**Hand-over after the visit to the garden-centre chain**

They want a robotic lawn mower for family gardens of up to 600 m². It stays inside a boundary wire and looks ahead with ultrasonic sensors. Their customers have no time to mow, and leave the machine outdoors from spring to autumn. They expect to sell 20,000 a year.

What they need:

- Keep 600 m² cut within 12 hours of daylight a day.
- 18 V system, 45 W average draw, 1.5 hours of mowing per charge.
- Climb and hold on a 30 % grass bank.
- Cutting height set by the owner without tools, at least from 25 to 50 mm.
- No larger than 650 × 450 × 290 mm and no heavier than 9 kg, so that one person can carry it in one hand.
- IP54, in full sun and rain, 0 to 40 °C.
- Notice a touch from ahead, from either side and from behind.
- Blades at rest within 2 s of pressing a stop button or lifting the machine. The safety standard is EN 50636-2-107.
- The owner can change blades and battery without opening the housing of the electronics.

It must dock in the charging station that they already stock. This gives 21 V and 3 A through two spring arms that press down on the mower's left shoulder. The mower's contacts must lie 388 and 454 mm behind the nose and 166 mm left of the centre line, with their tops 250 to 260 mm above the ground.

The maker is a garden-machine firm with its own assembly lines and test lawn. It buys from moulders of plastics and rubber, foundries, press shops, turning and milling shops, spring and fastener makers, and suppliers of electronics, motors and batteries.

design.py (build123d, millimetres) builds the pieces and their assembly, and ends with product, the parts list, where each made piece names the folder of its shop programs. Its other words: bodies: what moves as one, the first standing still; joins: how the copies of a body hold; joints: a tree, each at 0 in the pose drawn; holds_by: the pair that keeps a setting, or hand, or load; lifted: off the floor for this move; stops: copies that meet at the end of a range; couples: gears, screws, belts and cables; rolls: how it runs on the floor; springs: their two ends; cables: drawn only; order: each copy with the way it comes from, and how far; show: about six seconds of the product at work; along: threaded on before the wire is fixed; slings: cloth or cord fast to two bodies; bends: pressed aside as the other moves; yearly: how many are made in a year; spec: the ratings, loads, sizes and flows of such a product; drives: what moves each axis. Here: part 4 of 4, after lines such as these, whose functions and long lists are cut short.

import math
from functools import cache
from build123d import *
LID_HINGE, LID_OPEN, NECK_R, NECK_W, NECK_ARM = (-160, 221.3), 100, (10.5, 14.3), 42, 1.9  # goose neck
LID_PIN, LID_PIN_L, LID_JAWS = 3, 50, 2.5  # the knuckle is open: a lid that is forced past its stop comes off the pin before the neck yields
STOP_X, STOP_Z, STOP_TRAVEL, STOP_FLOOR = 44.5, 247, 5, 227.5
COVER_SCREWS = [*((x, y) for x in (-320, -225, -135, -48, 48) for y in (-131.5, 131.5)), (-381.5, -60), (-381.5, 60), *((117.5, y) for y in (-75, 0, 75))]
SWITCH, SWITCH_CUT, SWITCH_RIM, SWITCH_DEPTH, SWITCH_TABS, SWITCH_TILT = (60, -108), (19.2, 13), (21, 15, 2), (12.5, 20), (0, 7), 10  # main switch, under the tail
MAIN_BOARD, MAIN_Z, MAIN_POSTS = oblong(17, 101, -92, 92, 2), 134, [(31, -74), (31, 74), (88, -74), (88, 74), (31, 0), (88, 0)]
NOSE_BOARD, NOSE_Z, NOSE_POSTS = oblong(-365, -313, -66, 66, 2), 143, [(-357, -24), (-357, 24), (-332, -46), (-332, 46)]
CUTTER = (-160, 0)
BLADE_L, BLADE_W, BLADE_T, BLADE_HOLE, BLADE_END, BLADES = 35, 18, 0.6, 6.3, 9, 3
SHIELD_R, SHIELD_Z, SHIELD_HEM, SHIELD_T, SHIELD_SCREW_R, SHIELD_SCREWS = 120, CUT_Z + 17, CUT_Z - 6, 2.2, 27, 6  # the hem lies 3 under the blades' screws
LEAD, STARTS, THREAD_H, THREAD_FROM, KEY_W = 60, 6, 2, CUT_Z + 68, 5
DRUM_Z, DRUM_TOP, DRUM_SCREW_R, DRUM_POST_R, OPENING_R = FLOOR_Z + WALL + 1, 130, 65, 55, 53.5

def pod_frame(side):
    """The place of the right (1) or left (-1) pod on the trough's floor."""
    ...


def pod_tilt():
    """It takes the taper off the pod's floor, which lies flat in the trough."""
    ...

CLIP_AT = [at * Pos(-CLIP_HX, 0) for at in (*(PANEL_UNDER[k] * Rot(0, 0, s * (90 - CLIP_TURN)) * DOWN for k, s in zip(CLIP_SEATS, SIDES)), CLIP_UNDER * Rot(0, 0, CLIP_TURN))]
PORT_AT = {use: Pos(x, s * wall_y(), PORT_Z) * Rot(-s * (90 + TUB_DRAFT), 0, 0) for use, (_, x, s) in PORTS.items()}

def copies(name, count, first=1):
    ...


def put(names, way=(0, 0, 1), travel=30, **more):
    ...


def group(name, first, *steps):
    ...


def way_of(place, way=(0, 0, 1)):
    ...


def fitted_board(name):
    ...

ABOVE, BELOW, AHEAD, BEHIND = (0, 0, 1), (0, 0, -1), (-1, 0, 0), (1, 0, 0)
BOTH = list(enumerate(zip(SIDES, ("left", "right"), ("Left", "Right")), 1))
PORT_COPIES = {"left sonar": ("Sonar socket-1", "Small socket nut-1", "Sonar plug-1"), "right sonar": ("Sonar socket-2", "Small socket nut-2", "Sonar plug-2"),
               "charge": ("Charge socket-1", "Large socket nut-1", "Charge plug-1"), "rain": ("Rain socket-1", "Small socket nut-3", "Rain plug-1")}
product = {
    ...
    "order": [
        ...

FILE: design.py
        group("cutter", "Motor cup-1", put("Blade motor seal-1", travel=120), put(["Blade motor-1", "Blade motor shaft-1"], travel=135), put(copies("Blade motor screw", 4), BELOW), put("Blade hub-1", BELOW), put("Hub set screw-1", BEHIND), put("Hub washer-1", BELOW), put("Hub screw-1", BELOW)),
        put("@cutter", travel=120), put("Height ring-1", travel=45, lead=LEAD, at=[*CUTTER, DRUM_TOP]), put("Knob gear-1", travel=60), put("Retainer-1", travel=50), put(copies("Retainer screw", 3), travel=50),
        put("Detent-1"), put(copies("Detent screw", 2)), put("Shield-1", BELOW), put(copies("Shield screw", SHIELD_SCREWS), BELOW),

        *(step for k, (_, side, _) in BOTH for step in (
            group(f"{side} caster", f"Caster fork-{k}", put(f"Caster stem-{k}"), put(f"Caster wheel-{k}", BELOW, 60), put(f"Caster axle-{k}", (0, -1, 0), 45), put(f"Axle clip-{k}", AHEAD, 15), put(f"Lift magnet-{k}")),
            put(f"@{side} caster", BELOW, 60), put(f"Stem clip-{k}", (0, 0, 1), 30, path=[[-10, 0, 0], [0, 0, 30]]), put(f"Tower seal-{k}"), put(f"Lift housing-{k}", travel=40), fitted_board(f"Lift board-{k}"), put(f"@Lift board-{k}"))),
        put(copies("Lift screw", 4)),
        fitted_board("Main board-1"), put("@Main board-1"), fitted_board("Boundary board-1"), put("@Boundary board-1"), put(copies("Board screw", len(MAIN_POSTS + NOSE_POSTS))),
        fitted_board("Keypad board-1"),
        group("cover", "Cover-1", put("@Keypad board-1", BELOW, 60), put(copies("Keypad screw", 4), BELOW, 60), put("Display lens-1"), put(["Keypad foil-1", "Vent-1"])),
        put("Gasket-1"), put("@cover", travel=90), put(copies("Cover screw", len(COVER_SCREWS))), put("Knob seal-1"), put("Knob-1"), put("Knob screw-1"),
        *(group(f"{side} pod", f"{Side} horn-1", *(put(f"{name}-{k}", way_of(pod_frame(s), AHEAD), 50) for name in ("Sonar sleeve", "Sonar")), put(f"{Side} pod-1", way_of(pod_frame(s) * pod_tilt(), BEHIND), 160)) for k, (s, side, Side) in BOTH),
        group("panel", "Top panel-1", put("Dash-1", BELOW), put("Lid-1", turn={"at": [LID_HINGE[0], 0, LID_HINGE[1]], "axis": [0, -1, 0], "angle": 60}, path=[[3.4, 0, -2.1], [11, 0, 0], [0, 0, 40]]), put("Lid pin-1", (0, 1, 0), LID_PIN_L + 4),
              put(copies("Stop spring", 2)), put("Stop button-1", travel=40), *(put(copies(name, 2), BELOW) for name in ("Stop washer", "Stop magnet", "Stop screw"))),
        group("bumper", "Front bumper-1", put("Nose bar-1", AHEAD)),
        group("shell", "Shell-1", put([*copies("Post insert", 4), "Bump magnet-1"], BELOW), *(put([f"Post {part}-{k}" for part in ("head", "rubber", "foot")], BELOW) for k in range(1, 5)),
              *(step for k, (s, side, _) in BOTH for step in (put(f"@{side} pod", path=[tuple(Vector(way_of(pod_frame(s))) * 8 + Vector(0, 0.8 * s, 0)), [0, 40 * s, 60]]), put(copies("Pod screw", 2, 2 * k - 1), way_of(pod_frame(s), BELOW)))),
              put("Contact block-1"), put(copies("Contact stud", 4)), put(copies("Stud washer", 4), BELOW), put(copies("Stud nut", 4), BELOW), put(copies("Ring terminal", 4) + copies("Terminal sleeve", 4), BELOW), put(copies("Terminal nut", 4), BELOW),
              put("@panel", travel=70), put(copies("Lead clip", len(CLIP_AT)), BELOW), put([*copies("Panel screw", 8), "Clip screw-1"], BELOW),
              put(["Left stripe-1", "Right stripe-1", "Rear stripe-1"], BELOW, 40), put("@bumper", BELOW, 80), put("Rear bumper-1", BELOW, 40), put(copies("Bumper screw", 6) + copies("Tail screw", 4), BELOW)),
        put("@shell", travel=220), put(copies("Post washer", 4), BELOW, 60), put(copies("Post nut", 4), BELOW, 60),
        *(put(plug, path=[way_of(PORT_AT[use], (0, 0, 10)), [0, 0, -110]]) for use, (_, _, plug) in PORT_COPIES.items()),
        group("pack", "Battery-1", put("Battery plug-1")), put("@pack", BELOW, 60), group("hatch", "Battery cover-1", put("Battery gasket-1")), put("@hatch", BELOW), put(copies("Battery screw", 4), BELOW), put("Handle-1", BELOW), put(copies("Handle screw", 4), BELOW),
        *(step for k, (s, side, _) in BOTH for step in (group(f"{side} wheel", f"Wheel-{k}", put(f"Tread-{k}", (0, s, 0), 50), put(f"Wheel ring-{k}", (0, s, 0))), put(f"@{side} wheel", (0, s, 0), 70), *(put(f"{name}-{k}", (0, s, 0)) for name in ("Wheel washer", "Wheel screw", "Hub cap")))),
        group("disc", "Disc-1", put(copies("Disc insert", BLADES), BELOW), put(copies("Blade", BLADES), BELOW), put(copies("Blade screw", BLADES), BELOW)), put("@disc", BELOW), put(copies("Disc screw", 3), BELOW),
    ],
    "show": [
        {"move": {"lid": LID_OPEN, "main switch": 2 * SWITCH_TILT}, "seconds": 0.8}, {"move": {"knob": -120}, "seconds": 0.8}, {"move": {"lid": 0}, "seconds": 0.6},
        {"move": {"roll": 700, "blade spindle": 2880}, "seconds": 2.5, "steady": True},
        {"move": {"roll": 450, "left caster.turn": 180, "right caster.turn": -180, "blade spindle": 4320}, "seconds": 1.2, "steady": True},
        {"move": {"stop": STOP_TRAVEL}, "seconds": 0.3}, {"move": {"stop": 0}, "seconds": 0.3},
    ],
    "spec": {"size": [None, 405, 255], "grams": 7500, "volts": 18, "watts": 45, "ip": 54, "run_hours": 1.5},
}
